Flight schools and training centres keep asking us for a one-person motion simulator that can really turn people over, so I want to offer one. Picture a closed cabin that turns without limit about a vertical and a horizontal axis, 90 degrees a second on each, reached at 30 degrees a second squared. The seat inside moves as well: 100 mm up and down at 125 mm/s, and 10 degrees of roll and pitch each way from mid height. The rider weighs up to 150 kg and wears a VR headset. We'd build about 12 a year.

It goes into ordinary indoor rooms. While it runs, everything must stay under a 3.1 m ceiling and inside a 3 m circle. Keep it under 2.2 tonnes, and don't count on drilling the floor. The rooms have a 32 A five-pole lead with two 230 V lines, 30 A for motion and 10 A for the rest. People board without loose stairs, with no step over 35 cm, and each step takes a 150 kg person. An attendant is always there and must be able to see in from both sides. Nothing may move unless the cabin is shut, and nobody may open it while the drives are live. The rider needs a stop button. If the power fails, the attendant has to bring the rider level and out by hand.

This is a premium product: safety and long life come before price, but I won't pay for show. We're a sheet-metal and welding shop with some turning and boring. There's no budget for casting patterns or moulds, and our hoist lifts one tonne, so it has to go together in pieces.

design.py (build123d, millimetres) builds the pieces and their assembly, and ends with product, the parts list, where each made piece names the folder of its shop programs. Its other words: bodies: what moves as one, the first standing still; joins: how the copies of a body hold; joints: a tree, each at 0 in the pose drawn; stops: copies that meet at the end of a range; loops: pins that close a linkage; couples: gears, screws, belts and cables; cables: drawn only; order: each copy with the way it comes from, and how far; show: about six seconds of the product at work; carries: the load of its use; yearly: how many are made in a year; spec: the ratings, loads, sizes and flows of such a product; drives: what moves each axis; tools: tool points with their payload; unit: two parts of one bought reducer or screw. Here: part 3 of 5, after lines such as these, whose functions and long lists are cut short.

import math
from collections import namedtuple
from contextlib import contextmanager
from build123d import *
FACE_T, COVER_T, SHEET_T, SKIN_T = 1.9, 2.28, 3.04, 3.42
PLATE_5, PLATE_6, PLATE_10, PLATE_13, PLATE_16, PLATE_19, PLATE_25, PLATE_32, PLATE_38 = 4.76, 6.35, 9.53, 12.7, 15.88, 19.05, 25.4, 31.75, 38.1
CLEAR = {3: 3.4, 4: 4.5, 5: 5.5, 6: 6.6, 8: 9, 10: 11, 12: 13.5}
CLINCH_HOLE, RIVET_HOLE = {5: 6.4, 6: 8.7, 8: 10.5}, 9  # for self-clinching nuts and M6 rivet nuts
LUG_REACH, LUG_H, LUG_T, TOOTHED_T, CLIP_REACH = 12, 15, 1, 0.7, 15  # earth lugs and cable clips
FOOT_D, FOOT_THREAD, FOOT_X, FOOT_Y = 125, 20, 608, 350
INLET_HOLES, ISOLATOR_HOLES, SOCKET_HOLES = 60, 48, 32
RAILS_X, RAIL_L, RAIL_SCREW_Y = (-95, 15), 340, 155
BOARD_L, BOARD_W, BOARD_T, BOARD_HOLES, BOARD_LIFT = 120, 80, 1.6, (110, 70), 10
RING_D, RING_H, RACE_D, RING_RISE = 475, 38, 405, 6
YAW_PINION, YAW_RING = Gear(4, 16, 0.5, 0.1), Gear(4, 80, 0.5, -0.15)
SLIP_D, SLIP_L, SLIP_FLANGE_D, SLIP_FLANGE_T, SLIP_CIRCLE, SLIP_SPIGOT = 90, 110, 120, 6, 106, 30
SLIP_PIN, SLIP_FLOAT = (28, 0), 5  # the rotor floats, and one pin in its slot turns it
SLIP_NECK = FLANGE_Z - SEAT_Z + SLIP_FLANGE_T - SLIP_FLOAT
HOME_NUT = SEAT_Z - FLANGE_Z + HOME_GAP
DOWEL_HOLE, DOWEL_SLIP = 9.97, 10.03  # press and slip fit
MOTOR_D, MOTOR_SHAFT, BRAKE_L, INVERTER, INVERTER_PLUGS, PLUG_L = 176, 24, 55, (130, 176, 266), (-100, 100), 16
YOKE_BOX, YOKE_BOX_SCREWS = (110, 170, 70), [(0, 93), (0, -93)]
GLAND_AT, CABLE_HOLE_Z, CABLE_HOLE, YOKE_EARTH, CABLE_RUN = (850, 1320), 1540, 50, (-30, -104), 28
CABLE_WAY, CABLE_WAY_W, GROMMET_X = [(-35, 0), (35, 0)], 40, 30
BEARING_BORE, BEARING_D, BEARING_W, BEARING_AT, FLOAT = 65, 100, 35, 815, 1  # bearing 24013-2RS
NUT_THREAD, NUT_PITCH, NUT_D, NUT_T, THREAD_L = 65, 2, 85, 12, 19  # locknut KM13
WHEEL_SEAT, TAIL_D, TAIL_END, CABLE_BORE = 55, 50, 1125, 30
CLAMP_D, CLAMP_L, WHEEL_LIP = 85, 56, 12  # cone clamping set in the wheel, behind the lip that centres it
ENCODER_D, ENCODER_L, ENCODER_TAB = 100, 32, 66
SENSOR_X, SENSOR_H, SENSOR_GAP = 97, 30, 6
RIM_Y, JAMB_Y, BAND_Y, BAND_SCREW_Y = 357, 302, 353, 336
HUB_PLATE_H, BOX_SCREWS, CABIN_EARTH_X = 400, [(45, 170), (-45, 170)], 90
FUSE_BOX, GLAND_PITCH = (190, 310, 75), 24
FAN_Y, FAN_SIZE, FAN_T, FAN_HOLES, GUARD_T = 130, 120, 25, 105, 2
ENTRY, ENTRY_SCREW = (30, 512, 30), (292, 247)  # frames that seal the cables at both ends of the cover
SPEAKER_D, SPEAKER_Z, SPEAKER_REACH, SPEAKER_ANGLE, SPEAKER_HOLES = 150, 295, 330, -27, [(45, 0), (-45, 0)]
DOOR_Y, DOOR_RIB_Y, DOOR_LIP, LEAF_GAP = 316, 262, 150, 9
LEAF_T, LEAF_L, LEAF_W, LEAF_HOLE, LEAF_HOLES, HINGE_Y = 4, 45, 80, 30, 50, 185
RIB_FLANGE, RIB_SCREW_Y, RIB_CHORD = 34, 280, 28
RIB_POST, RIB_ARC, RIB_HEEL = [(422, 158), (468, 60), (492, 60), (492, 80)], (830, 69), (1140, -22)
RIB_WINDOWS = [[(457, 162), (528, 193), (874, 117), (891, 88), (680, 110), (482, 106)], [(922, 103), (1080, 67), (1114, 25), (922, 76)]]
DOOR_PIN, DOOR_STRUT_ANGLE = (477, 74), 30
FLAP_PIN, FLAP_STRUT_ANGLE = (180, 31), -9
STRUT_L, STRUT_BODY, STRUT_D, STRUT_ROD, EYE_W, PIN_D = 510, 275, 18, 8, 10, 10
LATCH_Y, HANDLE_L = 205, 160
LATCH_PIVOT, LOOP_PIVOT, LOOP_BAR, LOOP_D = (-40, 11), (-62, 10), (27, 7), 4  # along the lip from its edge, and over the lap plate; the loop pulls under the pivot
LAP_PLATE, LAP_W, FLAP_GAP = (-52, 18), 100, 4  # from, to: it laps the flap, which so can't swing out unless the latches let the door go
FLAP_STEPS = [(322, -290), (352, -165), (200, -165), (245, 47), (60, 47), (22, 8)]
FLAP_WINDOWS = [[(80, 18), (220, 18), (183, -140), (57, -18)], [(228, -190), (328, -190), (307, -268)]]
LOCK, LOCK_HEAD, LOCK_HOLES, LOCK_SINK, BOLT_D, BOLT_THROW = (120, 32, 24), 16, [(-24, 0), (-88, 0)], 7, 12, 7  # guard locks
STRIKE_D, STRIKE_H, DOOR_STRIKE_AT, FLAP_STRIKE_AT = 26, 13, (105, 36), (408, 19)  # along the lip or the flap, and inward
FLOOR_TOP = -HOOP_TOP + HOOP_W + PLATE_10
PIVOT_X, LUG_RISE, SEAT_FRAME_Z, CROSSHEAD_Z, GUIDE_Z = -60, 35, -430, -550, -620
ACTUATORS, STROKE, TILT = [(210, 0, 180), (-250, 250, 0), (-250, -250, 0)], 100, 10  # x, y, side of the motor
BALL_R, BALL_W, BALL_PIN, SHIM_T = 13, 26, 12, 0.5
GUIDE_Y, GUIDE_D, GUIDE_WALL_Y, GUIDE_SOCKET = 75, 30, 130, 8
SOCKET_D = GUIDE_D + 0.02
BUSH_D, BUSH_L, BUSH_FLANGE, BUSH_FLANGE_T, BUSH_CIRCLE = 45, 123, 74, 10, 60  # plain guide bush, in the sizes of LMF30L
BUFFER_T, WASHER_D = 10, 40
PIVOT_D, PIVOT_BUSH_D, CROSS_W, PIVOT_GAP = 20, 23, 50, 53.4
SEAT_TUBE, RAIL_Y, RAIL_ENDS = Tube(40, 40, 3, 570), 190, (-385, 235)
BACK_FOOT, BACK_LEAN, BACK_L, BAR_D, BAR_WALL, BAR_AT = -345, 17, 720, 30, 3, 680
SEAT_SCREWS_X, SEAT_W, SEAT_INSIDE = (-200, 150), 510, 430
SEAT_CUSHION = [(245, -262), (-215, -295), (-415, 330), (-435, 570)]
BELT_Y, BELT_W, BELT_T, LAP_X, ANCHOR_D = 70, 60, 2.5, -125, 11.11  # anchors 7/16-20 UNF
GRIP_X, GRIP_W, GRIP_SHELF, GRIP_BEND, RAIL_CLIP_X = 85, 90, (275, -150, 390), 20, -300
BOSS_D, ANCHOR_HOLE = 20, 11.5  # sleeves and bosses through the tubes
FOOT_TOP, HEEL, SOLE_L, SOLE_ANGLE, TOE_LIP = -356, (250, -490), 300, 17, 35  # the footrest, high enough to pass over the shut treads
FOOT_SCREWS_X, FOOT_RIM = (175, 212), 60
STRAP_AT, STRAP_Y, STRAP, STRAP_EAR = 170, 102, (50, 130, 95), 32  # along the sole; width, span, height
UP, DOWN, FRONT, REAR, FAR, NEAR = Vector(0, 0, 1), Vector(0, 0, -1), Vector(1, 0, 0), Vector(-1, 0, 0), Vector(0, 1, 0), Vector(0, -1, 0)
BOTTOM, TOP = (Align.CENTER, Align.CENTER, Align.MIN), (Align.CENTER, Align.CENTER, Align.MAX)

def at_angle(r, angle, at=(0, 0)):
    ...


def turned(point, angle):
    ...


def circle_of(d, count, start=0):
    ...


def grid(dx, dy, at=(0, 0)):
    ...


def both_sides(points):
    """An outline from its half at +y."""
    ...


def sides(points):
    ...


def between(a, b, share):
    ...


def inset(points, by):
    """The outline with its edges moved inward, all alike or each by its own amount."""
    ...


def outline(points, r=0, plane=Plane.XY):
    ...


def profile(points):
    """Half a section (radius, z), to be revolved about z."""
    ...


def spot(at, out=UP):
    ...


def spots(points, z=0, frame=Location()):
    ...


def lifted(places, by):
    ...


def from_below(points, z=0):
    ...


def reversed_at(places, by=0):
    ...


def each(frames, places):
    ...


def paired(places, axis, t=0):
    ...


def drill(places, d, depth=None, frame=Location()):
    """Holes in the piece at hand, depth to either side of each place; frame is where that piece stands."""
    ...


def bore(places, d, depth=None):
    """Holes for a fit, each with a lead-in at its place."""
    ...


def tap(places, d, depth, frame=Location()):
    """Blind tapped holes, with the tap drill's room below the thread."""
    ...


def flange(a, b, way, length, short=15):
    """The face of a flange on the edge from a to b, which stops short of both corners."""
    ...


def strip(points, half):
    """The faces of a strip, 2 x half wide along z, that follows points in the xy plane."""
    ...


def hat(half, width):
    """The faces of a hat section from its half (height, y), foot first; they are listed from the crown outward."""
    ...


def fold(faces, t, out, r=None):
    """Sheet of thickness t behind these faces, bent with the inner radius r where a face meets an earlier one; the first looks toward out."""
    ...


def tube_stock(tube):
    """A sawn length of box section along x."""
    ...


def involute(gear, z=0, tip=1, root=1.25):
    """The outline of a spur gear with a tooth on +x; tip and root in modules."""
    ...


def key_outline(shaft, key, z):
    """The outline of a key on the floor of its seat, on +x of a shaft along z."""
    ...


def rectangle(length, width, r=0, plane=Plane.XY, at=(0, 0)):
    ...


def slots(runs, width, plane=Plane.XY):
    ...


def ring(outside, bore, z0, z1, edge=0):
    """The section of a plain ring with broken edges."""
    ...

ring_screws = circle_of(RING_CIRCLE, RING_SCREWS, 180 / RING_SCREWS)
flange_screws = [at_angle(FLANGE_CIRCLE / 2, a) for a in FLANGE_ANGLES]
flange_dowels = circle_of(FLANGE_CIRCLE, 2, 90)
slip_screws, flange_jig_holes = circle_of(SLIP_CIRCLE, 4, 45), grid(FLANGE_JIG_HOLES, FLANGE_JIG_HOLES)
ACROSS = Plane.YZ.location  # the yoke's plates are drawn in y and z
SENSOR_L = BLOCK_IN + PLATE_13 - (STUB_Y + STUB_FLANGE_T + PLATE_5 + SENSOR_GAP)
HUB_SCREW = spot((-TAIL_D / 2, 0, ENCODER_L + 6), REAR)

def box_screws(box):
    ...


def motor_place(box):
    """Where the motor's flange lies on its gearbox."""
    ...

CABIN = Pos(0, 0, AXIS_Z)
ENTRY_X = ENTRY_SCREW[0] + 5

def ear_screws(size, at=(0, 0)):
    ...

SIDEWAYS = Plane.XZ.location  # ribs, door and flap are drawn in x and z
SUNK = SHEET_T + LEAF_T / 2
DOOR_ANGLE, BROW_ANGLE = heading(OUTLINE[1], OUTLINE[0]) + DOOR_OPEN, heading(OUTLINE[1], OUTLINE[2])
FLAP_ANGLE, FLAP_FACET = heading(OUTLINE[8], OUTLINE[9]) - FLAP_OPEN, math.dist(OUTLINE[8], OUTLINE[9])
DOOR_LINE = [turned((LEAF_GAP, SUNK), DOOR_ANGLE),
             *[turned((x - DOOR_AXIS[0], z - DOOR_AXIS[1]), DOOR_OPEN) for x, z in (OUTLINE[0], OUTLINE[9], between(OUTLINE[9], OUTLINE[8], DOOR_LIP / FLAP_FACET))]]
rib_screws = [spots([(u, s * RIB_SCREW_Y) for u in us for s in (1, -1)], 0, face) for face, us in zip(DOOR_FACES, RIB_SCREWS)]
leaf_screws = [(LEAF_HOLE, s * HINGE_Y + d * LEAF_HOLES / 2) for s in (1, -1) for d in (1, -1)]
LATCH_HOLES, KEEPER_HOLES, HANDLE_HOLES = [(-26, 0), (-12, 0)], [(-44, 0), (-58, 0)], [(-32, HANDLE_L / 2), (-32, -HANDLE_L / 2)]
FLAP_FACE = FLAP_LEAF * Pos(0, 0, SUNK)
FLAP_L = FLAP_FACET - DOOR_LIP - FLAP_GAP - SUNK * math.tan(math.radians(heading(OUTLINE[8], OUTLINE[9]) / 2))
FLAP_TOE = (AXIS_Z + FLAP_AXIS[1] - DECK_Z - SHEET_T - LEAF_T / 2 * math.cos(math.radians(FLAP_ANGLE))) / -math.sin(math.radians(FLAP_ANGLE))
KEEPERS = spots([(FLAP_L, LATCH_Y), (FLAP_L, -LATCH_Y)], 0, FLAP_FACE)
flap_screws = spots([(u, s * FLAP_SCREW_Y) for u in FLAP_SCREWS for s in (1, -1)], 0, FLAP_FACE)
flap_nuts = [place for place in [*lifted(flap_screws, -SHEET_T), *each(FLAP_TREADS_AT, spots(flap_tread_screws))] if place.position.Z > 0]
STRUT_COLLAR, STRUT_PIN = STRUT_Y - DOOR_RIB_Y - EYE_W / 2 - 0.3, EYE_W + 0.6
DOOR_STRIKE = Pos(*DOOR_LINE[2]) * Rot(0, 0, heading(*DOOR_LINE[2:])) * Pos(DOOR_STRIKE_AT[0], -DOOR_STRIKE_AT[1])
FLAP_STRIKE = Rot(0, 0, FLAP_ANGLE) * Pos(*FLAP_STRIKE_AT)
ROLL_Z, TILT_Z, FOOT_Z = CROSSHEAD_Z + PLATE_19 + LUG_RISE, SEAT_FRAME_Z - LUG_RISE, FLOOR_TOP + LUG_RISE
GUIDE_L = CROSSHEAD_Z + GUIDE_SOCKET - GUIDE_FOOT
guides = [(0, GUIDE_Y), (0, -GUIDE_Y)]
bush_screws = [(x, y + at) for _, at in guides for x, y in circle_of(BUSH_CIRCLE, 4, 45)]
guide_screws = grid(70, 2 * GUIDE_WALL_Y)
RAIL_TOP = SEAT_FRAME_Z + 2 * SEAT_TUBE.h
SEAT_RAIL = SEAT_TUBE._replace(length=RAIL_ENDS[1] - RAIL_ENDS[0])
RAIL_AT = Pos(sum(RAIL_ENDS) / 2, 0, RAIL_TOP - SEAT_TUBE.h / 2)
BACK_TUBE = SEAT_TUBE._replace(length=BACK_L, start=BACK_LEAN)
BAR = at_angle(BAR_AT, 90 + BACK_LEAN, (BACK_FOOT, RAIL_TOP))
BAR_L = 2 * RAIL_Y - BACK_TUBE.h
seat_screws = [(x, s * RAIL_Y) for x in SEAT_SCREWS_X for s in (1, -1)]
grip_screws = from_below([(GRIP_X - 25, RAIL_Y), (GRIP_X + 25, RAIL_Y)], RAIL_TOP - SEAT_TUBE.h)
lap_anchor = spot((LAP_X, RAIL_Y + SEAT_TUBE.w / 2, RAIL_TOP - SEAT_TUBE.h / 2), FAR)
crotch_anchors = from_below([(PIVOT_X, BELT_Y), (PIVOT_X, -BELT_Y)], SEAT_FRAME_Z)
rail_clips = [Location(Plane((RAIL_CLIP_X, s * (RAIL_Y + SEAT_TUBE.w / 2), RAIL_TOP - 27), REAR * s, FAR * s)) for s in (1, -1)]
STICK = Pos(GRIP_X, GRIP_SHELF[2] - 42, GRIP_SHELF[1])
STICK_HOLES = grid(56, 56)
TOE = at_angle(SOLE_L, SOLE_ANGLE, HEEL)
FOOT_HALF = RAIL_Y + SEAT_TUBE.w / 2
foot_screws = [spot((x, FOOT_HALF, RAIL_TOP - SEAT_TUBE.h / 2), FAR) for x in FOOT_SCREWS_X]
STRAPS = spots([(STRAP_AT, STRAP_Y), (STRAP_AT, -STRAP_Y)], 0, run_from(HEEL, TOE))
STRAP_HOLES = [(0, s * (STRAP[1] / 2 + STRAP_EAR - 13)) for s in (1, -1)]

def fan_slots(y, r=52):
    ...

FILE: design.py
def door_rib(hand):
    web = DOOR_RIB_Y - SHEET_T
    root, low = turned((30, SUNK), DOOR_ANGLE), turned((30, SUNK - RIB_CHORD), DOOR_ANGLE)
    edge = inset([root, *DOOR_LINE[1:3], between(*DOOR_LINE[2:], 0.82), RIB_HEEL, *RIB_POST[::-1], low], [SHEET_T] * 3 + [0] * 7)
    face, (first, second) = [Vector(x, y, web) for x, y in edge], RIB_WINDOWS
    with BuildPart() as part:
        add(fold([face, *[flange(a, b, UP, RIB_FLANGE + SHEET_T, 8) for a, b in sides(face)[:3]]], SHEET_T, DOWN))
        with BuildSketch(Plane.XY.offset(web)) as windows:
            with BuildLine():
                Polyline(first[5], *first[:4])
                ThreePointArc(*first[3:])
            make_face()
            Polygon(*second, align=None)
            fillet(windows.vertices(), 7)
            with BuildLine():
                ThreePointArc(RIB_POST[-1], RIB_ARC, RIB_HEEL)
                Line(RIB_HEEL, RIB_POST[-1])
            make_face()
        extrude(amount=SHEET_T, mode=Mode.SUBTRACT)
        drill([place for place in sum(rib_screws, []) if place.position.Z > 0], CLEAR[6], 8)
        drill([(*DOOR_PIN, web)], CLEAR[6], 5)
        if hand < 0:
            drill([DOOR_STRIKE * Pos(0, 0, web)], CLEAR[6], 5)
            mirror(about=Plane.XY, mode=Mode.REPLACE)
    return part.part


def make_door_rib_right():
    return door_rib(1)


def make_door_rib_left():
    return door_rib(-1)


def make_flap_skin():
    with BuildPart() as part:
        extrude(rectangle(FLAP_L - LEAF_GAP, 2 * DOOR_Y, 3, at=((FLAP_L + LEAF_GAP) / 2, 0)), -SHEET_T)
        drill(leaf_screws, CLEAR[6])
        drill(flap_screws, CLEAR[6], frame=FLAP_FACE)
        drill(each(KEEPERS, spots(KEEPER_HOLES)), CLEAR[5], frame=FLAP_FACE)
    return part.part


def flap_side(hand):
    sole = [turned((s, -LEAF_T / 2), FLAP_ANGLE) for s in (20, FLAP_TOE)]
    face = [Vector(x, y, DOOR_RIB_Y) for x, y in (*sole, *FLAP_STEPS)]
    heel = face[0] + (face[1] - face[0]).normalized() * 18
    lips = [flange(heel, face[1], DOWN, RIB_FLANGE, 0), flange(face[3], face[4], DOWN, RIB_FLANGE, 9), flange(face[5], face[6], DOWN, RIB_FLANGE, 9)]
    with BuildPart() as part:
        add(fold([face, *lips], SHEET_T, UP))
        for window in FLAP_WINDOWS:
            extrude(outline(window, 11, Plane.XY.offset(DOOR_RIB_Y)), -SHEET_T, mode=Mode.SUBTRACT)
        drill(flap_nuts, CLINCH_HOLE[6], 5)
        drill([(*FLAP_PIN, DOOR_RIB_Y)], CLEAR[6], 5)
        if hand < 0:
            drill([FLAP_STRIKE * Pos(0, 0, DOOR_RIB_Y)], CLEAR[6], 5)
            mirror(about=Plane.XY, mode=Mode.REPLACE)
    return part.part


def make_flap_side_right():
    return flap_side(1)


def make_flap_side_left():
    return flap_side(-1)

def make_strut_pin():
    hole, pin, collar, end = 3.2, PIN_D / 2 - 0.03, 10, STRUT_COLLAR + STRUT_PIN
    with BuildPart() as part:
        revolve(profile([(hole, 0), (collar - 0.5, 0), (collar, 0.5), (collar, STRUT_COLLAR), (pin, STRUT_COLLAR), (pin, end - 0.4), (pin - 0.4, end), (hole, end)]))
    return part.part


# ================================================================ seat platform
def lug(hole, radius, t):
    with BuildPart() as part:
        with BuildSketch():
            Circle(radius)
            Rectangle(2 * radius, LUG_RISE, align=(Align.CENTER, Align.MAX))
        extrude(amount=t)
        bore([Pos(0, 0, t)], hole)
    return part.part


def make_clevis_lug():
    return lug(BALL_PIN + 0.03, 18, PLATE_10)


def make_pivot_lug():
    return lug(PIVOT_D, 20, PLATE_13)


def make_guide_wall():
    high = GUIDE_Z - PLATE_13 - FLOOR_TOP
    with BuildPart() as part:
        extrude(outline([(-75, -high), (75, -high), (55, 0), (-55, 0)]), PLATE_13 / 2, both=True)
        drill([(0, -high * 0.58)], 60)
        tap([spot((x, 0, 0), FAR) for x, y in guide_screws if y > 0], 8, 20)
    return part.part


def make_guide_plate():
    with BuildPart() as part:
        extrude(rectangle(110, 2 * GUIDE_WALL_Y + 30, 10), -PLATE_13)
        bore(spots(guides), BUSH_D)
        drill(bush_screws, 6)
        drill(guide_screws, CLEAR[8])
    return part.part


def make_guide_shaft():
    with BuildPart() as part:
        revolve(profile([(0, 0), (GUIDE_D / 2 - 1, 0), (GUIDE_D / 2, 1), (GUIDE_D / 2, GUIDE_L - 1), (GUIDE_D / 2 - 1, GUIDE_L), (0, GUIDE_L)]))
        tap([(0, 0, 0), (0, 0, GUIDE_L)], 10, 24)
    return part.part


def make_crosshead():
    with BuildPart() as part:
        extrude(rectangle(100, 2 * GUIDE_Y + 56, 10), PLATE_19)
        bore(from_below(guides), SOCKET_D, GUIDE_SOCKET)
        drill(guides, CLEAR[10])
    return part.part


def make_cross_block():
    with BuildPart() as part:
        with Locations((0, 0, (TILT_Z - ROLL_Z) / 2)):
            Box(CROSS_W, CROSS_W, TILT_Z - ROLL_Z + 36)
        drill([spot((0, 0, 0), FRONT), spot((0, 0, TILT_Z - ROLL_Z), FAR)], PIVOT_BUSH_D)
    return part.part


PIN_L, PIN_HEAD_D, PIN_HEAD = PIVOT_GAP + 2 * PLATE_13 - 0.3, 28, 6


def make_pivot_pin():
    r = PIVOT_D / 2 - 0.015
    with BuildPart() as part:
        revolve(profile([(0, PIN_HEAD), (PIN_HEAD_D / 2, PIN_HEAD), (PIN_HEAD_D / 2, 0), (r, 0), (r, 1 - PIN_L), (r - 1, -PIN_L), (0, -PIN_L)]))
        tap([(0, 0, -PIN_L)], 10, 20)
    return part.part


def make_seat_cross_tube():
    return tube_stock(SEAT_TUBE)


def make_pivot_tube():
    with BuildPart() as part:
        add(tube_stock(SEAT_TUBE))
        drill([(BELT_Y, 0), (-BELT_Y, 0)], BOSS_D)
    return part.part


def make_seat_rail():
    at = RAIL_AT * Pos(0, RAIL_Y, 0)
    with BuildPart() as part:
        add(tube_stock(SEAT_RAIL))
        drill(spots(seat_screws[::2], RAIL_TOP), CLEAR[8], 5, at)
        drill(spots(seat_screws[::2], RAIL_TOP - SEAT_TUBE.h), 16, 5, at)  # the screw's head passes
        drill([lap_anchor, *grip_screws, *foot_screws], BOSS_D, frame=at)
        drill(rail_clips[:1], RIVET_HOLE, frame=at)
    return part.part


def make_anchor_sleeve():
    with BuildPart() as part:
        revolve(ring(BOSS_D, ANCHOR_HOLE, -SEAT_TUBE.w, 0, 0.5))
    return part.part


def make_grip_boss():
    r = BOSS_D / 2
    with BuildPart() as part:
        revolve(profile([(0, 0), (r - 0.5, 0), (r, -0.5), (r, 0.5 - SEAT_TUBE.h), (r - 0.5, -SEAT_TUBE.h), (0, -SEAT_TUBE.h)]))
        tap([(0, 0, 0)], 10, 20)
    return part.part


def make_back_tube():
    return tube_stock(BACK_TUBE)


def make_harness_bar():
    with BuildPart() as part:
        Cylinder(BAR_D / 2, BAR_L)
        Cylinder(BAR_D / 2 - BAR_WALL, BAR_L, mode=Mode.SUBTRACT)
    return part.part


GRIP_AT = Pos(GRIP_X, 0, 0) * ACROSS


def make_grip_bracket():
    foot, (leg, shelf, end) = RAIL_TOP - SEAT_TUBE.h, GRIP_SHELF
    with BuildPart() as part:
        add(fold(strip([(RAIL_Y - SEAT_TUBE.w / 2, foot), (leg, foot), (leg, shelf), (end, shelf)], GRIP_W / 2), PLATE_10, FAR, GRIP_BEND))
        drill(grip_screws, CLEAR[10], 12, GRIP_AT)
        drill(spots(STICK_HOLES, 0, STICK), 5, 12, GRIP_AT)
        drill([STICK], 16, 12, GRIP_AT)
    return part.part


def make_foot_plate():
    with BuildPart() as part:  # its upright shields the front actuator from the rider's heels
        add(fold(strip([(HEEL[0], FOOT_TOP), HEEL, TOE, at_angle(TOE_LIP, SOLE_ANGLE + 90, TOE)], FOOT_HALF), SKIN_T, FRONT))
        drill(each(STRAPS, spots(STRAP_HOLES)), CLEAR[6], 5)
    return part.part


def make_foot_cheek():
    heel_x, tail, top, low = ACTUATORS[0][0] + SEAT_TUBE.w / 2, FOOT_SCREWS_X[0] - 18, RAIL_TOP - 3, RAIL_TOP - SEAT_TUBE.h + 4
    under, toe = (at_angle(SKIN_T + 5, SOLE_ANGLE - 90, p) for p in (HEEL, at_angle(SKIN_T + 5, SOLE_ANGLE, TOE)))
    with BuildPart() as part:  # its step bears on the front cross tube
        extrude(outline([(tail, top), (tail, low), (heel_x, low), (heel_x, under[1]), under, toe, at_angle(FOOT_RIM, SOLE_ANGLE + 90, toe)], 3), PLATE_6)
        drill([(x, RAIL_TOP - SEAT_TUBE.h / 2) for x in FOOT_SCREWS_X], 10.5)
    return part.part


# ================================================================ bought: fasteners
def hexagon(across, z0, z1):
    return Solid.extrude(Face(Wire.make_polygon([(x, y, z0) for x, y in circle_of(across / math.cos(math.pi / 6), 6)])), UP * (z1 - z0))


def make_button_screw(d, length):  # ISO 7380
    head, key = {4: (7.6, 2.5), 5: (9.5, 3), 6: (10.5, 4), 8: (14, 5), 10: (17.5, 6)}[d]
    with BuildPart() as part:
        with BuildSketch(Plane.XZ):
            with BuildLine():
                Polyline((0.7 * key, 0.55 * d), (0, 0.55 * d), (0, -length), (d / 2, -length), (d / 2, 0), (head / 2, 0))
                RadiusArc((head / 2, 0), (0.7 * key, 0.55 * d), -0.65 * head)
            make_face()
        revolve()
        add(hexagon(key, 0.2 * d, d), mode=Mode.SUBTRACT)
    return part.part


def make_cap_screw(d, length):  # ISO 4762
    head, key = {3: (5.5, 2.5), 4: (7, 3), 5: (8.5, 4), 6: (10, 5), 8: (13, 6), 10: (16, 8), 12: (18, 10)}[d]
    with BuildPart() as part:
        Cylinder(head / 2, d, align=BOTTOM)
        Cylinder(d / 2, length, align=TOP)
        add(hexagon(key, 0.45 * d, d), mode=Mode.SUBTRACT)
    return part.part


def make_lock_nut(d):  # ISO 10511
    across, body, high = {4: (7, 3.2, 5), 5: (8, 4.7, 6.2), 6: (10, 5.2, 7), 8: (13, 6.8, 9.2), 12: (18, 10.8, 14.4)}[d]
    with BuildPart() as part:
        add(hexagon(across, 0, body))
        with Locations((0, 0, body)):
            Cone(0.47 * across, 0.4 * across, high - body, align=BOTTOM)
        drill([(0, 0)], d)
    return part.part


def make_plain_nut(d, across, high):
    with BuildPart() as part:
        add(hexagon(across, 0, high))
        drill([(0, 0)], d)
    return part.part


def make_clinch_nut(d, outside, high):
    with BuildPart() as part:
        Cylinder(outside / 2, high, align=BOTTOM)
        Cylinder(CLINCH_HOLE[d] / 2, 0.9, align=TOP)
        drill([(0, 0)], d)
    return part.part


def make_rivet_nut():
    with BuildPart() as part:  # without the bulb that setting raises behind the wall
        Cylinder(RIVET_HOLE / 2 + 0.04, 14, align=TOP)
        drill([(0, 0)], 6)
        drill([(0, 0)], 7, 5)
    return part.part


def make_flange_nut():  # DIN 6926, M5
    with BuildPart() as part:
        Cylinder(5.9, 1, align=BOTTOM)
        add(hexagon(8, 1, 5))
        Cylinder(3.8, 7.1, align=BOTTOM)
        drill([(0, 0)], 5)
    return part.part


def make_washer(hole, outside, t):
    with BuildPart() as part:
        revolve(ring(outside, hole, 0, t))
    return part.part


def make_set_screw():  # ISO 4026
    with BuildPart() as part:
        Cylinder(3, 10, align=TOP)
        add(hexagon(3, -3, 0), mode=Mode.SUBTRACT)
    return part.part


def make_dowel(length):  # ISO 2338
    with BuildPart() as part:
        revolve(profile([(0, 0), (4, 0), (5, 1), (5, length - 1), (4, length), (0, length)]))
    return part.part


def make_anchor_bolt():  # 7/16-20 UNF
    with BuildPart() as part:
        add(hexagon(15.9, 0, 7))
        Cylinder(ANCHOR_D / 2, 57, align=TOP)
    return part.part


def make_board_spacer():
    with BuildPart() as part:
        add(hexagon(5.5, 0, BOARD_LIFT))
        Cylinder(1.5, 6, align=TOP)
        drill([(0, 0, BOARD_LIFT)], 3, 7)
    return part.part


def make_locknut():  # KM13
    with BuildPart() as part:
        revolve(profile([(NUT_THREAD / 2, 0), (NUT_D / 2 - 3, 0), (NUT_D / 2, 3), (NUT_D / 2, NUT_T), (NUT_THREAD / 2, NUT_T)]))
        with PolarLocations(NUT_D / 2, 4):
            Box(6, 7, 3 * NUT_T, mode=Mode.SUBTRACT)
    return part.part


def make_clamping_set():
    with BuildPart() as part:  # as tightened; its cones and slits are left out
        revolve(ring(CLAMP_D + 0.04, WHEEL_SEAT - 0.07, 0, CLAMP_L, 0.5))
        with Locations(*spots(circle_of((CLAMP_D + WHEEL_SEAT) / 2, 9), CLAMP_L)):
            Cylinder(6.5, 8, align=BOTTOM)
            add(hexagon(6, 3.6, 8), mode=Mode.SUBTRACT)
    return part.part


def make_levelling_foot():
    with BuildPart() as part:
        revolve(profile([(0, 0), (FOOT_D / 2, 0), (FOOT_D / 2, 22), (22, 36), (FOOT_THREAD / 2, 36), (FOOT_THREAD / 2, 100), (0, 100)]))
        add(hexagon(30, 34, 48))
    return part.part


# ================================================================ bought: bearings and drives
RACE = (RACE_D / 2, RING_RISE / 2 + RING_H / 2)


def make_slewing_outer_ring():
    with BuildPart() as part:
        revolve(ring(RING_D, RACE_D + 1, 0, RING_H, 1))
        with Locations((0, 0, RACE[1])):
            Torus(RACE[0], 8.05, mode=Mode.SUBTRACT)
        drill(ring_screws, CLEAR[10])
    return part.part


def make_slewing_inner_ring():
    top = RING_RISE + RING_H
    with BuildPart() as part:
        with Locations((0, 0, RING_RISE)):
            Cylinder(RACE_D / 2 - 0.5, RING_H, align=BOTTOM)
        with Locations((0, 0, RACE[1])):
            Torus(RACE[0], 8)  # the row of balls
        extrude(involute(YAW_RING, 0, 1.25, 0.85), top, dir=UP, mode=Mode.SUBTRACT)
        drill(spots(flange_screws, top), 10, 26)
        drill(spots(flange_dowels, top), DOWEL_SLIP, 16)
    return part.part


BALL_SEAT = (BEARING_BORE + BEARING_D) / 4 + 4


def make_bearing_outer_ring():
    with BuildPart() as part:
        revolve(ring(BEARING_D, BEARING_BORE + 4, 0, BEARING_W, 0.6))
        with Locations((0, 0, BEARING_W / 2)):
            Sphere(BALL_SEAT + 0.03, mode=Mode.SUBTRACT)
    return part.part


def make_bearing_inner_ring():
    with BuildPart() as part:
        revolve(ring(BEARING_D, BEARING_BORE, 0, BEARING_W, 0.6))
        with Locations((0, 0, BEARING_W / 2)):
            Sphere(BALL_SEAT, mode=Mode.INTERSECT)
    return part.part


def gearbox_case(box):
    wall, motor = 14, motor_place(box)
    shape = [(-box.back, -box.width / 2), (box.reach - 12, -box.width / 2), (box.reach - 12, box.width / 2), (-box.back, box.width / 2)]
    with BuildPart() as part:
        extrude(outline(shape, 28, Plane.XY.offset(-10)), 10 - box.depth)
        Cylinder(box.circle / 2 + 12, 10, align=TOP)
        Cylinder(box.spigot / 2 - 0.02, 4, align=BOTTOM)
        with Locations(motor):
            Cylinder(80, 20, align=TOP)
        extrude(outline(inset(shape, wall), 14, Plane.XY.offset(-10 - wall)), 10 + 2 * wall - box.depth, mode=Mode.SUBTRACT)
        drill([(0, 0)], box.shaft + 10.2, box.depth - 5)
        drill([motor], MOTOR_SHAFT + 0.2, 40)
        drill(box_screws(box), box.screw, 20)
    return part.part


def bevel_wheel(box):
    return box.width / 2 - 20


def gearbox_output(box):
    r, wheel, at = box.shaft / 2, bevel_wheel(box), -box.motor_at - 1
    with BuildPart() as part:  # of the gearing only the last stage is drawn, without teeth
        revolve(profile([(0, 6 - box.depth), (r + 5, 6 - box.depth), (r + 5, at - 36), (wheel, at - 36), (wheel, at - 18), (r + 5, at - 18 * (r + 5) / wheel), (r + 5, box.collar),
                         (r - 0.01, box.collar), (r - 0.01, box.end - 1), (r - 1, box.end), (0, box.end)]))
        extrude(key_outline(box.shaft, box.key, (box.collar + box.end) / 2), box.key.h)
        drill([(0, 0, box.end)], box.tap, 26)
    return part.part


def motor_stator(box):
    with BuildPart() as part:
        revolve(profile([(MOTOR_SHAFT / 2 + 0.1, 0), (80, 0), (80, 12), (76, 12), (76, box.motor - 12), (MOTOR_D / 2, box.motor - 12), (MOTOR_D / 2, box.motor),
                         (MOTOR_SHAFT / 2 + 0.1, box.motor), (MOTOR_SHAFT / 2 + 0.1, box.motor - 22), (45.5, box.motor - 22), (45.5, 22), (MOTOR_SHAFT / 2 + 0.1, 22)]))
        with Locations((0, 0, box.motor / 2)):
            with PolarLocations(81, 21, 45, 283.5):
                Box(14, 4, box.motor - 40)
        with Locations((82.5, 0, box.motor / 2 + 10)):
            Box(45, 96, 110)
    return part.part


def motor_rotor(box):
    r, wheel, end = MOTOR_SHAFT / 2, bevel_wheel(box), box.motor + BRAKE_L + 54
    heel = wheel - box.reach
    with BuildPart() as part:
        revolve(profile([(0, heel - 18), (18 * (wheel - 18) / wheel, heel - 18), (18, heel), (r, heel), (r, 30), (45, 30), (45, box.motor - 30), (r, box.motor - 30), (r, end), (0, end)]))
        add(hexagon(8, end - 14, end), mode=Mode.SUBTRACT)  # takes a crank, to wind the axis home with the brake let off
    return part.part


def make_motor_brake():
    with BuildPart() as part:
        revolve(profile([(MOTOR_SHAFT / 2 + 0.1, 0), (66, 0), (66, 10), (58, 10), (58, 20), (66, 20), (66, BRAKE_L), (MOTOR_SHAFT / 2 + 0.1, BRAKE_L)]))
        with Locations(spot((0, 60, 38), FAR)):
            Cylinder(5, 65, align=BOTTOM)  # hand release
            with Locations((0, 0, 65)):
                Sphere(11)
    return part.part


def make_motor_encoder():
    with BuildPart() as part:
        revolve(ring(58, MOTOR_SHAFT + 0.2, 0, 38))
    return part.part


def make_motor_cowl():
    r, high = MOTOR_D / 2, BRAKE_L + 60
    with BuildPart() as part:
        revolve(profile([(r - 2, 0), (r, 0), (r, high - 14), (r - 14, high), (0, high), (0, high - 2), (r - 15, high - 2), (r - 2, high - 15)]))
        extrude(slots([(at_angle(22, a), at_angle(62, a)) for a in range(0, 360, 30)], 7, Plane.XY.offset(high)), -2, mode=Mode.SUBTRACT)
        extrude(slots([((0, 24), (0, 50))], 12, Plane.XZ.offset(-r - 2)), 8, mode=Mode.SUBTRACT)  # the hand release's throw
        drill([spot((0, r, BRAKE_L + 20), FAR)], 14, 8)
        drill([(0, 0, high)], 11, 4)  # for the crank
    return part.part


def plug(place, d):
    """A round, keyed plug in its socket, on the unit at hand."""
    with Locations(place):
        Cylinder(d / 2, PLUG_L, align=BOTTOM)


def make_inverter():
    deep, wide, long = INVERTER
    with BuildPart() as part:
        extrude(rectangle(long, wide, 12), deep - 34)
        with Locations((0, 0, deep - 34)):
            with GridLocations(1, 13, 1, 13):
                Box(long - 16, 4, 30, align=BOTTOM)
            with Locations((-12, 0, 0)):
                Box(long - 44, wide - 26, 34, align=BOTTOM)
        with Locations(*[(-long / 2 + 36, y, deep) for y in (-38, 0, 38)]):
            Cylinder(15, 5, align=BOTTOM)  # sight glasses
        for x, d in zip(INVERTER_PLUGS, (28, 15)):
            plug(spot((x, -wide / 2, 45), NEAR), d)
    return part.part


def make_slip_ring_stator():
    with BuildPart() as part:
        revolve(profile([(0, -SLIP_L), (SLIP_D / 2 - 3, -SLIP_L), (SLIP_D / 2, 3 - SLIP_L), (SLIP_D / 2, 0), (SLIP_FLANGE_D / 2, 0), (SLIP_FLANGE_D / 2, SLIP_FLANGE_T),
                         (20.1, SLIP_FLANGE_T), (20.1, 5 - SLIP_L), (0, 5 - SLIP_L)]))
        revolve(ring(52.2, 40, -20.05, -7.95), mode=Mode.SUBTRACT)
        drill(slip_screws, CLEAR[6], 7)
    return part.part


def make_slip_ring_rotor():
    top = SLIP_NECK + 25
    with BuildPart() as part:
        revolve(profile([(0, 6 - SLIP_L), (20, 6 - SLIP_L), (20, SLIP_NECK - 12), (35, SLIP_NECK - 12), (35, SLIP_NECK), (SLIP_SPIGOT / 2 - 0.03, SLIP_NECK),
                         (SLIP_SPIGOT / 2 - 0.03, top - 1), (SLIP_SPIGOT / 2 - 1, top), (12, top), (12, SLIP_NECK), (0, SLIP_NECK)]))
        revolve(ring(52, 30, -20, -8))  # its bearing
        extrude(slots([((SLIP_PIN[0] - 2, 0), (40, 0))], 10.1, Plane.XY.offset(SLIP_NECK)), -12, mode=Mode.SUBTRACT)
    return part.part


def make_encoder_body():
    with BuildPart() as part:
        revolve(ring(ENCODER_D, TAIL_D + 14.2, 1, ENCODER_L, 1))
        extrude(rectangle(20, 36, 4, at=(0, ENCODER_TAB - 9)), 2)
        drill([(0, ENCODER_TAB)], CLEAR[5])
    return part.part


def make_encoder_hub():
    with BuildPart() as part:
        revolve(ring(TAIL_D + 14, TAIL_D + 0.02, 1, ENCODER_L + 11, 0.5))
        drill([HUB_SCREW], 6, 12)
    return part.part


def make_home_sensor():
    with BuildPart() as part:
        Cylinder(6, 80, align=TOP)
        add(hexagon(17, HOME_NUT - 4, HOME_NUT))
    return part.part


def make_boarding_sensor():
    with BuildPart() as part:
        extrude(rectangle(38, SENSOR_L, 2, at=(0, (SENSOR_L - PLATE_13) / 2)), SENSOR_H)
        drill([(12, 0), (-12, 0)], CLEAR[5])
    return part.part


def make_cable_gland():
    with BuildPart() as part:
        revolve(profile([(7, -10), (12.5, -10), (12.5, 0), (14, 0), (14, 22), (10, 28), (7, 28)]))
        add(hexagon(30, 0, 6))
        drill([(0, 0)], 14)
    return part.part


def make_cable_grommet():
    with BuildPart() as part:
        extrude(slots([CABLE_WAY], CABLE_WAY_W + 1), -PLATE_13)
        extrude(slots([CABLE_WAY], CABLE_WAY_W + 7), 2)
        drill([(GROMMET_X, 0), (-GROMMET_X, 0)], 5)
    return part.part


def make_web_grommet():
    r = CABLE_HOLE / 2
    with BuildPart() as part:
        revolve(profile([(r - 6, -PLATE_13), (r + 0.75, -PLATE_13), (r + 0.75, 0), (r + 4, 0), (r + 4, 2), (r - 6, 2)]))
    return part.part


def make_cable_clip(d):
    with BuildPart() as part:
        extrude(outline([(6, -7), (6, CLIP_REACH), (-6, CLIP_REACH), (-6, -7)]), LUG_T)
        with Locations(spot((0, CLIP_REACH, d / 2 + LUG_T), FRONT)):
            Cylinder(d / 2 + LUG_T - 0.1, 12)
            Cylinder(d / 2, 12, mode=Mode.SUBTRACT)
        drill([(0, 0)], CLEAR[6])
    return part.part


def make_earth_lug():
    with BuildPart() as part:
        extrude(slots([((0, 0), (LUG_REACH - 1, 0))], 11), LUG_T)
        with Locations((LUG_REACH, 0)):
            Cylinder(3.5, LUG_H, align=BOTTOM)
        drill([(0, 0)], CLEAR[6])
    return part.part


# ================================================================ bought: electrics
def panel_fitting(size, holes, front, back, front_d, back_d):
    with BuildPart() as part:
        extrude(rectangle(size, size, 5), 6)
        Cylinder(front_d / 2, front, align=BOTTOM)
        Cylinder(back_d / 2, back, align=TOP)
        drill(grid(holes, holes), CLEAR[4])
    return part.part


def make_power_inlet():  # IEC 60309, 32 A, five poles
    with BuildPart() as part:
        add(panel_fitting(75, INLET_HOLES, 62, 40, 63, 58))
        drill([(0, 0, 62)], 57, 44)
        with Locations(*spots(circle_of(30, 5, -90), 18)):
            Cylinder(3, 36, align=BOTTOM)
        with Locations((0, 32, 52)):
            Box(8, 6, 10)
    return part.part


def make_isolator():
    return panel_fitting(64, ISOLATOR_HOLES, 22, 60, 52, 40)


def make_isolator_knob():
    with BuildPart() as part:
        Cylinder(22, 4, align=BOTTOM)
        extrude(rectangle(12, 48, 4), 12)
    return part.part


def make_control_socket():  # M23, 17 poles
    return panel_fitting(42, SOCKET_HOLES, 20, 22, 26, 24)


def make_alarm_sounder():
    with BuildPart() as part:
        add(panel_fitting(75, INLET_HOLES, 55, 40, 64, 40))
        drill([(x, y, 55) for x, y in circle_of(36, 8)], 6, 10)  # sound holes
    return part.part


def make_mounting_rail():  # EN 60715, 35 x 7.5
    with BuildPart() as part:
        extrude(outline([(x, z) for z, x in both_sides([(0, 13.5), (6.5, 13.5), (6.5, 17.5), (7.5, 17.5), (7.5, 12.5), (1, 12.5)])], 0, Plane.XZ), RAIL_L / 2, both=True)
        drill([(0, RAIL_SCREW_Y), (0, -RAIL_SCREW_Y)], CLEAR[5])
    return part.part


def rail_unit(width, length, high):
    """A unit that clips on the rail, with terminal shoulders."""
    with BuildPart() as part:
        extrude(outline([(x, z) for z, x in both_sides([(3, length / 2), (high * 0.68, length / 2), (high * 0.68, 23), (high, 23)])], 0, Plane.XZ), width / 2, both=True)
        with Locations((0, 0, 7.5)):
            Box(35, width, 1, align=TOP, mode=Mode.SUBTRACT)
            Box(31, width, 5, align=TOP, mode=Mode.SUBTRACT)
    return part.part


RAIL_UNITS = {"Motion breaker": (36, 86, 76), "Cabin breaker": (36, 86, 76), "Contactor": (45, 80, 92), "Safety relay": (22.5, 99, 118), "Base supply": (40, 99, 118), "Terminal strip": (150, 60, 52)}


def tray_unit(size):
    """A cased unit with two ears and cooling slots."""
    length, width, high = size
    with BuildPart() as part:
        extrude(rectangle(length, width, 3), high)
        extrude(rectangle(length + 32, 30, 4), 2)
        drill(ear_screws(size), CLEAR[5])
        with Locations((0, 0, high)):
            with GridLocations(14, 1, 7, 1):
                Box(5, width - 20, 6, mode=Mode.SUBTRACT)
    return part.part


def wall_box(size, screws):
    """A box with an ear for each screw."""
    with BuildPart() as part:
        extrude(rectangle(*size[:2], 6), size[2])
        extrude(slots([(at, between(at, (0, 0), 0.5)) for at in screws], 16), 3)
        drill(screws, CLEAR[5])
    return part.part


def make_junction_box():
    return wall_box(YOKE_BOX, YOKE_BOX_SCREWS)


def make_fuse_box():
    return wall_box(FUSE_BOX, both_sides(BOX_SCREWS))


def make_stop_box():
    return wall_box((70, 70, 52), [(x, 0) for x, _ in BOX_SCREWS])


def cable_entry(ways, end):
    with BuildPart() as part:
        extrude(rectangle(*ENTRY[:2], 3), ENTRY[2])
        for y, d in ways.values():
            drill([spot((0, y, ENTRY[2] / 2), FRONT)], d + 0.2)
        drill(both_sides([(end * (ENTRY_SCREW[0] - ENTRY_X), ENTRY_SCREW[1])]), CLEAR[5])
    return part.part


def make_stop_button():
    with BuildPart() as part:
        revolve(profile([(0, 0), (14, 0), (14, 16), (20, 16), (20, 24), (12, 29), (0, 30)]))
    return part.part


def make_fan():
    with BuildPart() as part:
        extrude(rectangle(FAN_SIZE, FAN_SIZE, 6), FAN_T)
        drill([(0, 0)], FAN_SIZE - 5)
        drill(grid(FAN_HOLES, FAN_HOLES), CLEAR[4])
        Cylinder(22, 24, align=BOTTOM)
        Box(FAN_SIZE - 2, 5, 2, align=BOTTOM)
        Box(5, FAN_SIZE - 2, 2, align=BOTTOM)
        with Locations((0, 0, 13)):
            with PolarLocations(37, 7):
                Box(36, 22, 1.5, rotation=(35, 0, 0))
    return part.part


def make_fan_guard():
    with BuildPart() as part:
        extrude(rectangle(FAN_SIZE, FAN_SIZE, 6), GUARD_T)
        extrude(slots(fan_slots(0), 8), GUARD_T, mode=Mode.SUBTRACT)
        drill(grid(FAN_HOLES, FAN_HOLES), CLEAR[4])
    return part.part


def make_speaker():
    r = SPEAKER_D / 2
    with BuildPart() as part:
        revolve(profile([(0, 0), (r - 18, 0), (r, 30), (r, 48), (r - 8, 48), (28, 30), (22, 38), (0, 41)]))
        drill(SPEAKER_HOLES, 5, 12)
    return part.part


def make_guard_lock():
    length, width, high = LOCK
    with BuildPart() as part:  # solenoid, spring and contacts are left out
        extrude(rectangle(length, width, 4, at=(LOCK_HEAD - length / 2, 0)), high)
        drill(LOCK_HOLES, CLEAR[6])
        drill(spots(LOCK_HOLES, high), 11, LOCK_SINK)
        revolve(profile([(0, 2), (BOLT_D / 2 + 3, 2), (BOLT_D / 2 + 3, 5 + BOLT_THROW), (BOLT_D / 2 + 0.05, 5 + BOLT_THROW), (BOLT_D / 2 + 0.05, high), (0, high)]), mode=Mode.SUBTRACT)
    return part.part


def make_lock_bolt():
    r, mouth = BOLT_D / 2, JAMB_Y - DOOR_RIB_Y - STRIKE_H
    tip = mouth + BOLT_THROW - 1.5
    with BuildPart() as part:  # unlocked, its cone is a sprung catch that a hand overcomes
        revolve(profile([(0, 2 + BOLT_THROW), (r + 2.9, 2 + BOLT_THROW), (r + 2.9, 5 + BOLT_THROW), (r, 5 + BOLT_THROW), (r, mouth), (r - 3.3, tip), (0, tip)]))
    return part.part


def make_lock_strike():
    r, floor = BOLT_D / 2 + 0.2, STRIKE_H - BOLT_THROW + 1
    with BuildPart() as part:
        revolve(profile([(3, 0), (STRIKE_D / 2, 0), (STRIKE_D / 2, STRIKE_H - 4), (STRIKE_D / 2 - 4, STRIKE_H), (r, STRIKE_H), (3, floor)]))
    return part.part


def make_control_grip():
    with BuildPart() as part:
        extrude(rectangle(70, 70, 6), 4)
        revolve(profile([(0, 0), (28, 0), (28, 12), (12, 38), (12, 46), (24, 50), (24, 54), (16, 58), (19, 95), (16, 125), (23, 140), (21, 160), (0, 166)]))
        drill(STICK_HOLES, CLEAR[5])
    return part.part


# ================================================================ bought: door fittings
def hinge_leaf(knuckles):
    with BuildPart() as part:
        with Locations((7.5, 0, 0)):
            Box(LEAF_L - 7.5, LEAF_W, LEAF_T, align=(Align.MIN, Align.CENTER, Align.CENTER))
        for y, width in knuckles:
            with Locations((0, y, 0)):
                Cylinder(7, width, rotation=(90, 0, 0))
                Box(8, width, LEAF_T, align=(Align.MIN, Align.CENTER, Align.CENTER))
        drill([(LEAF_HOLE, s * LEAF_HOLES / 2) for s in (1, -1)], CLEAR[6])
    return part.part


def make_fixed_leaf():
    with BuildPart() as part:
        add(hinge_leaf([(0.375 * LEAF_W, LEAF_W / 4), (-0.375 * LEAF_W, LEAF_W / 4)]))
        Cylinder(4, LEAF_W, rotation=(90, 0, 0))
    return part.part


def make_moving_leaf():
    with BuildPart() as part:
        add(hinge_leaf([(0, LEAF_W / 2 - 0.4)]))
        drill([spot((0, 0, 0), FAR)], 8.1)
    return part.part


def strut_eye():
    """An eye about z, with its neck along x."""
    Cylinder(PIN_D, EYE_W)
    with Locations(spot((7, 0, 0), FRONT)):
        Cylinder(EYE_W / 2 - 0.2, 14, align=BOTTOM)
    drill([(0, 0)], PIN_D + 0.05)


def make_strut_tube():
    with BuildPart() as part:
        strut_eye()
        with Locations(spot((20, 0, 0), FRONT)):
            Cylinder(STRUT_D / 2, STRUT_BODY - 20, align=BOTTOM)
            with Locations((0, 0, 4)):
                Cylinder(STRUT_D / 2 - 1.5, STRUT_BODY - 44, align=BOTTOM, mode=Mode.SUBTRACT)
                Cylinder(STRUT_ROD / 2 + 0.05, STRUT_BODY, align=BOTTOM, mode=Mode.SUBTRACT)
    return part.part


def make_strut_rod():
    piston = STRUT_L - STRUT_BODY + 20
    with BuildPart() as part:
        strut_eye()
        with Locations(spot((20, 0, 0), FRONT)):
            Cylinder(STRUT_ROD / 2, piston - 20, align=BOTTOM)
        with Locations(spot((piston, 0, 0), FRONT)):
            Cylinder(STRUT_D / 2 - 1.55, 8, align=BOTTOM)
    return part.part


def make_latch_base():
    x, z = LATCH_PIVOT
    with BuildPart() as part:
        extrude(outline(both_sides([(x - 12, 8), (-4, 8)]), 2), 2)
        with Locations((x, 0, 0)):
            Box(8, 16, z, align=BOTTOM)
        with Locations((x - 10, 0, 0)):
            Box(3, 10, z + 5, align=BOTTOM)  # the lever's rest, past centre
        with Locations((x, 0, z)):
            Cylinder(4, 16, rotation=(90, 0, 0))
            Cylinder(2.5, 20.4, rotation=(90, 0, 0))
        drill(LATCH_HOLES, CLEAR[5])
    return part.part


def make_latch_lever():
    x, z = LATCH_PIVOT
    with BuildPart() as part:  # without its safety catch
        extrude(outline([(x + 6, z - 6), (x + 6, z + 7), (x - 68, z + 7), (x - 68, z + 2), (x - 30, z - 6)], 2, Plane.XZ), 10.2, both=True)
        extrude(outline([(x + 7, 0), (x + 7, z + 8), (x - 4, z + 8), (x - 4, z + 5), (x - 70, z + 5), (x - 70, 0)], 0, Plane.XZ), 8.1, both=True, mode=Mode.SUBTRACT)
        drill([spot((x, 0, z), FAR)], 5.1)
        drill([spot((LOOP_PIVOT[0], 0, LOOP_PIVOT[1]), FAR)], LOOP_D + 0.1)
    return part.part


def make_latch_loop():
    half = 10.3 + LOOP_D / 2
    with BuildPart() as part:  # without its threaded adjuster
        extrude(slots([(LOOP_PIVOT, LOOP_BAR)], LOOP_D, Plane.XZ), half + LOOP_D / 2, both=True)
        extrude(slots([(LOOP_PIVOT, LOOP_BAR)], 2 * LOOP_D, Plane.XZ), half - LOOP_D / 2, both=True, mode=Mode.SUBTRACT)
        with Locations(*[(x, 0, z) for x, z in (LOOP_PIVOT, LOOP_BAR)]):
            Cylinder(LOOP_D / 2 - 0.02, 2 * half, rotation=(90, 0, 0))
    return part.part


def make_latch_keeper():
    throat, over = FLAP_GAP - LOOP_BAR[0] + LOOP_D / 2 + 0.03, SHEET_T + LOOP_BAR[1] + LOOP_D / 2 + 2.5
    hook = [(KEEPER_HOLES[1][0] - 8, 0), (throat + 4, 0), (throat + 4, over + 3), (throat - 6, over + 3), (throat - 6, over), (throat, over), (throat, 2), (KEEPER_HOLES[1][0] - 8, 2)]
    with BuildPart() as part:
        extrude(outline(hook, 0, Plane.XZ), 9, both=True)
        drill(KEEPER_HOLES, CLEAR[5])
    return part.part


def make_door_handle():
    with BuildPart() as part:
        with BuildLine() as path:
            FilletPolyline((0, -HANDLE_L / 2, 0), (0, -HANDLE_L / 2, 42), (0, HANDLE_L / 2, 42), (0, HANDLE_L / 2, 0), radius=22)
        with BuildSketch():
            with Locations((0, -HANDLE_L / 2)):
                Circle(7)
        sweep(path=path.line)
        drill([(0, y) for _, y in HANDLE_HOLES], 6, 14)
    return part.part


# ================================================================ bought: seat platform
def spherical_eye(z):
    """A rod end's eye about y, for the piece at hand."""
    with Locations((0, 0, z)):
        Cylinder(20, 12, rotation=(90, 0, 0))
        Sphere(BALL_R + 0.03, mode=Mode.SUBTRACT)


def make_actuator():
    with BuildPart() as part:
        with Locations((0, 0, 15)):
            Box(20, 12, 12, align=BOTTOM)
        spherical_eye(0)
        extrude(rectangle(130, 64, 10, Plane.XY.offset(26), (35, 0)), 34)  # belt case
        extrude(rectangle(56, 56, 8, Plane.XY.offset(60)), 152)  # screw tube
        extrude(rectangle(60, 60, 6, Plane.XY.offset(60), (66, 0)), 118)  # motor and brake
        with Locations((66, 0, 178)):
            Cylinder(24, 24, align=BOTTOM)  # encoder
        for side in (NEAR, FAR):
            plug(spot(Vector(66, 0, 150) + side * 30, side), 22)
        with Locations((0, 0, 212)):
            Cylinder(19, 8, align=BOTTOM)  # wiper
        drill([(0, 0, 220)], 25.1, 165)
    return part.part


def make_actuator_rod():
    with BuildPart() as part:
        revolve(profile([(0, -220), (12.5, -220), (12.5, -48), (5.9, -44), (5.9, -15), (0, -15)]))
        spherical_eye(0)
    return part.part


def make_actuator_ball():
    with BuildPart() as part:
        Sphere(BALL_R)
        Cylinder(8, BALL_W, rotation=(90, 0, 0))
        drill([spot((0, 0, 0), FAR)], BALL_PIN + 0.02)
    return part.part


def make_guide_bush():
    with BuildPart() as part:
        revolve(profile([(GUIDE_D / 2 + 0.04, BUSH_FLANGE_T - BUSH_L), (BUSH_D / 2 - 0.01, BUSH_FLANGE_T - BUSH_L), (BUSH_D / 2 - 0.01, 0), (BUSH_FLANGE / 2, 0),
                         (BUSH_FLANGE / 2, BUSH_FLANGE_T), (GUIDE_D / 2 + 0.04, BUSH_FLANGE_T)]))
        drill(circle_of(BUSH_CIRCLE, 4, 45), CLEAR[6], 11)
    return part.part


def make_buffer():
    with BuildPart() as part:
        revolve(ring(BUSH_D - 1, GUIDE_D - 1, 0, BUFFER_T, 1))
    return part.part


def make_pivot_bush():
    with BuildPart() as part:
        revolve(profile([(PIVOT_D / 2 + 0.02, -15), (PIVOT_BUSH_D / 2 + 0.025, -15), (PIVOT_BUSH_D / 2 + 0.025, 0), (15, 0), (15, 1.5), (PIVOT_D / 2 + 0.02, 1.5)]))
    return part.part

def make_seat():
    side = [(250, RAIL_TOP), (258, -225), (170, -175), (-90, -170), (-150, -60), (-265, 250), (-325, 380), (-375, 450), (-390, 585), (-490, 585), (-470, 320), (-268, RAIL_TOP)]
    front = [(y, z) for z, y in both_sides([(RAIL_TOP - 40, SEAT_W / 2), (380, SEAT_W / 2), (470, 150), (620, 130)])]
    with BuildPart() as part:
        extrude(outline(side, 22, Plane.XZ), SEAT_W / 2, both=True)
        extrude(outline(front, 30, Plane.YZ), 600, both=True, mode=Mode.INTERSECT)
        extrude(outline([(400, SEAT_CUSHION[0][1]), *SEAT_CUSHION, (-435, 700), (400, 700)], 0, Plane.XZ), SEAT_INSIDE / 2, both=True, mode=Mode.SUBTRACT)
        with Locations(*[(-450, s * BELT_Y, BAR[1] + BAR_D / 2) for s in (1, -1)]):
            Box(140, BELT_W + 16, 34, mode=Mode.SUBTRACT)
        with Locations(*[(PIVOT_X + SEAT_TUBE.w / 2, s * BELT_Y, RAIL_TOP) for s in (1, -1)]):
            Box(20, BELT_W + 10, 160, mode=Mode.SUBTRACT)
        with Locations(*[(LAP_X, s * (RAIL_Y + SEAT_TUBE.w / 2), RAIL_TOP) for s in (1, -1)]):
            Box(BELT_W + 10, 16, 160, mode=Mode.SUBTRACT)
        drill(spots(seat_screws, RAIL_TOP), 8, 20)
    return part.part


def make_harness():
    knee, hip, neck = inset([(400, 700), *SEAT_CUSHION[:3]], BELT_T + 1.5)[1:]
    over, down, rail = BAR[1] + BAR_D / 2 + BELT_T, PIVOT_X + SEAT_TUBE.w / 2 + BELT_T, RAIL_Y + SEAT_TUBE.w / 2 + BELT_T
    crotch = between(hip, knee, (down - hip[0]) / (knee[0] - hip[0]))
    run = [(BAR[0], over), between(hip, neck, (over - hip[1]) / (neck[1] - hip[1])), hip, crotch, (down, SEAT_FRAME_Z - BELT_T), (PIVOT_X - 16, SEAT_FRAME_Z - BELT_T)]
    lap, low = crotch[1] - 3, RAIL_TOP - SEAT_TUBE.h + 2
    with BuildPart() as part:
        with Locations(*[Pos(0, s * BELT_Y, 0) * SIDEWAYS for s in (1, -1)]):
            add(fold(strip(run, BELT_W / 2), BELT_T, FAR))
            with Locations(BAR):
                Cylinder(BAR_D / 2 + BELT_T + 0.5, BELT_W)
                Cylinder(BAR_D / 2, BELT_W, mode=Mode.SUBTRACT)
        with Locations(Pos(LAP_X, 0, 0) * ACROSS):
            add(fold(strip([(-rail, low), (-rail, lap), (rail, lap), (rail, low)], BELT_W / 2), BELT_T, REAR))
        with Locations((LAP_X, 0, lap - 1)):
            Cylinder(38, 24, align=BOTTOM)  # rotary buckle
        drill([*paired([lap_anchor], FAR), *crotch_anchors], ANCHOR_HOLE, 5)
    return part.part


def make_foot_strap():
    width, span, high = STRAP
    half = [(BELT_T, span / 2 + STRAP_EAR), (BELT_T, span / 2), (0.7 * high, span / 2), (high, span / 4)]
    with BuildPart() as part:  # without its hook-and-loop overlap
        with Locations(ACROSS):
            add(fold(hat(half, width), BELT_T, FAR))
        drill(STRAP_HOLES, CLEAR[6], 5)
    return part.part


# ================================================================ where each copy goes, and in which order
places, bodies, joins, order = {}, {}, [], []
benches, detour, fasteners = [order], [], {}


def copy_of(piece, body, where):
    """Names the copies of a piece that stand at these places."""
    known, names = places.setdefault(piece, []), []
    for place in where if isinstance(where, list) else [where]:
        known.append(place)
        names.append(f"{piece}-{len(known)}")
    bodies.setdefault(body, []).extend(names)
    return names


def axis_of(place):
    return Plane(place).z_dir


def put(names, way, travel=150):
    if detour:
        way = [Vector(way) * travel, *detour]
    step = {"path": [[round(v, 3) for v in move] for move in way]} if isinstance(way, list) else {"from": [round(v, 6) for v in way], "travel": travel}
    benches[-1].append({"put": names, **step})
    return names


def fit(piece, body, where, way=None, travel=150):
    """Copies that come in from one side, or each along its own z."""
    where = where if isinstance(where, list) else [where]
    names, steps = copy_of(piece, body, where), {}
    if way is not None:
        return put(names, way, travel)
    for name, place in zip(names, where):
        steps.setdefault(tuple(round(v, 6) + 0 for v in axis_of(place)), []).append(name)
    for direction, batch in steps.items():
        put(batch, direction, travel)
    return names


def screw(kind, d, length, body, where, grip=0, travel=0):
    """Screws whose heads lie grip above these places. Those without a lock nut are set with thread locker."""
    piece = f"{kind} screw M{d}x{length}"
    fasteners[piece] = {"bought": f"{'ISO4762' if kind == 'Cap' else 'ISO7380'} M{d}x{length}", "finish": WHITE if kind == "White" else ZINC}
    return fit(piece, body, lifted(where, grip), travel=travel or length + 5)


def nut(d, body, where, grip):
    """Lock nuts on the far side, grip below these places."""
    fasteners[f"Lock nut M{d}"] = {"bought": f"ISO10511 M{d}", "finish": ZINC}
    return fit(f"Lock nut M{d}", body, reversed_at(where, -grip), travel=25)


def join(how, some, others):
    """Joins each copy to its partner, or to the one other."""
    joins.extend([a, b, how] for a, b in zip(some, others * len(some) if len(others) == 1 else others))


def rivet_nuts(tube, body, where):
    """Blind rivet nuts, each in the nearest copy of that tube."""
    nearest = lambda at: min(range(len(places[tube])), key=lambda k: (places[tube][k].position - at.position).length)
    join("press", fit("Rivet nut", body, where, travel=20), [f"{tube}-{nearest(at) + 1}" for at in where])  # set with a riveter


def earth(body, at):
    """A ring terminal on a toothed washer, under a screw of its own."""
    fit("Toothed washer", body, at, travel=20)
    fit("Earth lug", body, at * Pos(0, 0, TOOTHED_T), travel=20)
    screw("Button", 6, 12, body, [at], TOOTHED_T + LUG_T)


def clips(piece, body, where, length):
    fit(piece, body, where, travel=20)
    screw("Button", 6, length, body, where, LUG_T)


@contextmanager
def aside(name, way, travel=150):
    """What is fitted inside this block is built on a bench, and then put in as one."""
    benches.append([])
    yield
    steps = benches.pop()
    benches[-1].append({"group": name, "steps": steps})
    put([f"@{name}"], way, travel)


def clinched(piece, body, at, way, *rows):
    """A sheet that first gets its self-clinching nuts; each row: their size, places on the sheet, and the depth of its back."""
    with aside(f"{piece.lower()} {len(places.get(piece, [])) + 1}", way):
        sheet = fit(piece, body, at)
        for d, where, depth in rows:
            nuts = fit(f"Clinch nut M{d}", body, reversed_at(each([at], where), -depth), travel=15)
            join("press", nuts, sheet)  # the sheet flows into a groove of the shank
    return sheet


@contextmanager
def by_way_of(*moves):
    """What is fitted inside this block leaves its place straight, and then by these moves."""
    detour.extend(moves)
    yield
    detour.clear()


def through_door(place):
    """From that place in the empty cabin to its middle, and out at the front."""
    at = place.position - CABIN.position
    return by_way_of(FRONT * math.copysign(330, at.X) - at, FRONT * 1900)


def gearmotor(axis, box, body, at, motor_turn, shaft_turn, way):
    motor = at * motor_place(box) * Rot(0, 0, motor_turn)
    inverter = motor * Location(Plane((105, 0, 45 + INVERTER[2] / 2), UP, FRONT))
    fixed = [(f"{axis} gearbox", at), (f"{axis} motor", motor), (f"{axis} brake", motor * Pos(0, 0, box.motor)), (f"{axis} motor encoder", motor * Pos(0, 0, box.motor + BRAKE_L)),
             (f"{axis} cowl", motor * Pos(0, 0, box.motor)), (f"{axis} inverter", inverter)]
    moving = [*copy_of(f"{axis} output shaft", f"{axis.lower()} pinion", at * Rot(0, 0, shaft_turn)), *copy_of(f"{axis} rotor", f"{axis.lower()} rotor", motor)]
    put([name for piece, place in fixed for name in copy_of(piece, body, place)] + moving, way, 250)


def board_on(body, at):
    posts = spots(grid(*BOARD_HOLES), 0, at)
    fit("Board spacer", body, posts, travel=20)
    fit("Interlock board", body, at * Pos(0, 0, BOARD_LIFT), travel=40)
    screw("Cap", 3, 6, body, posts, BOARD_LIFT + BOARD_T)
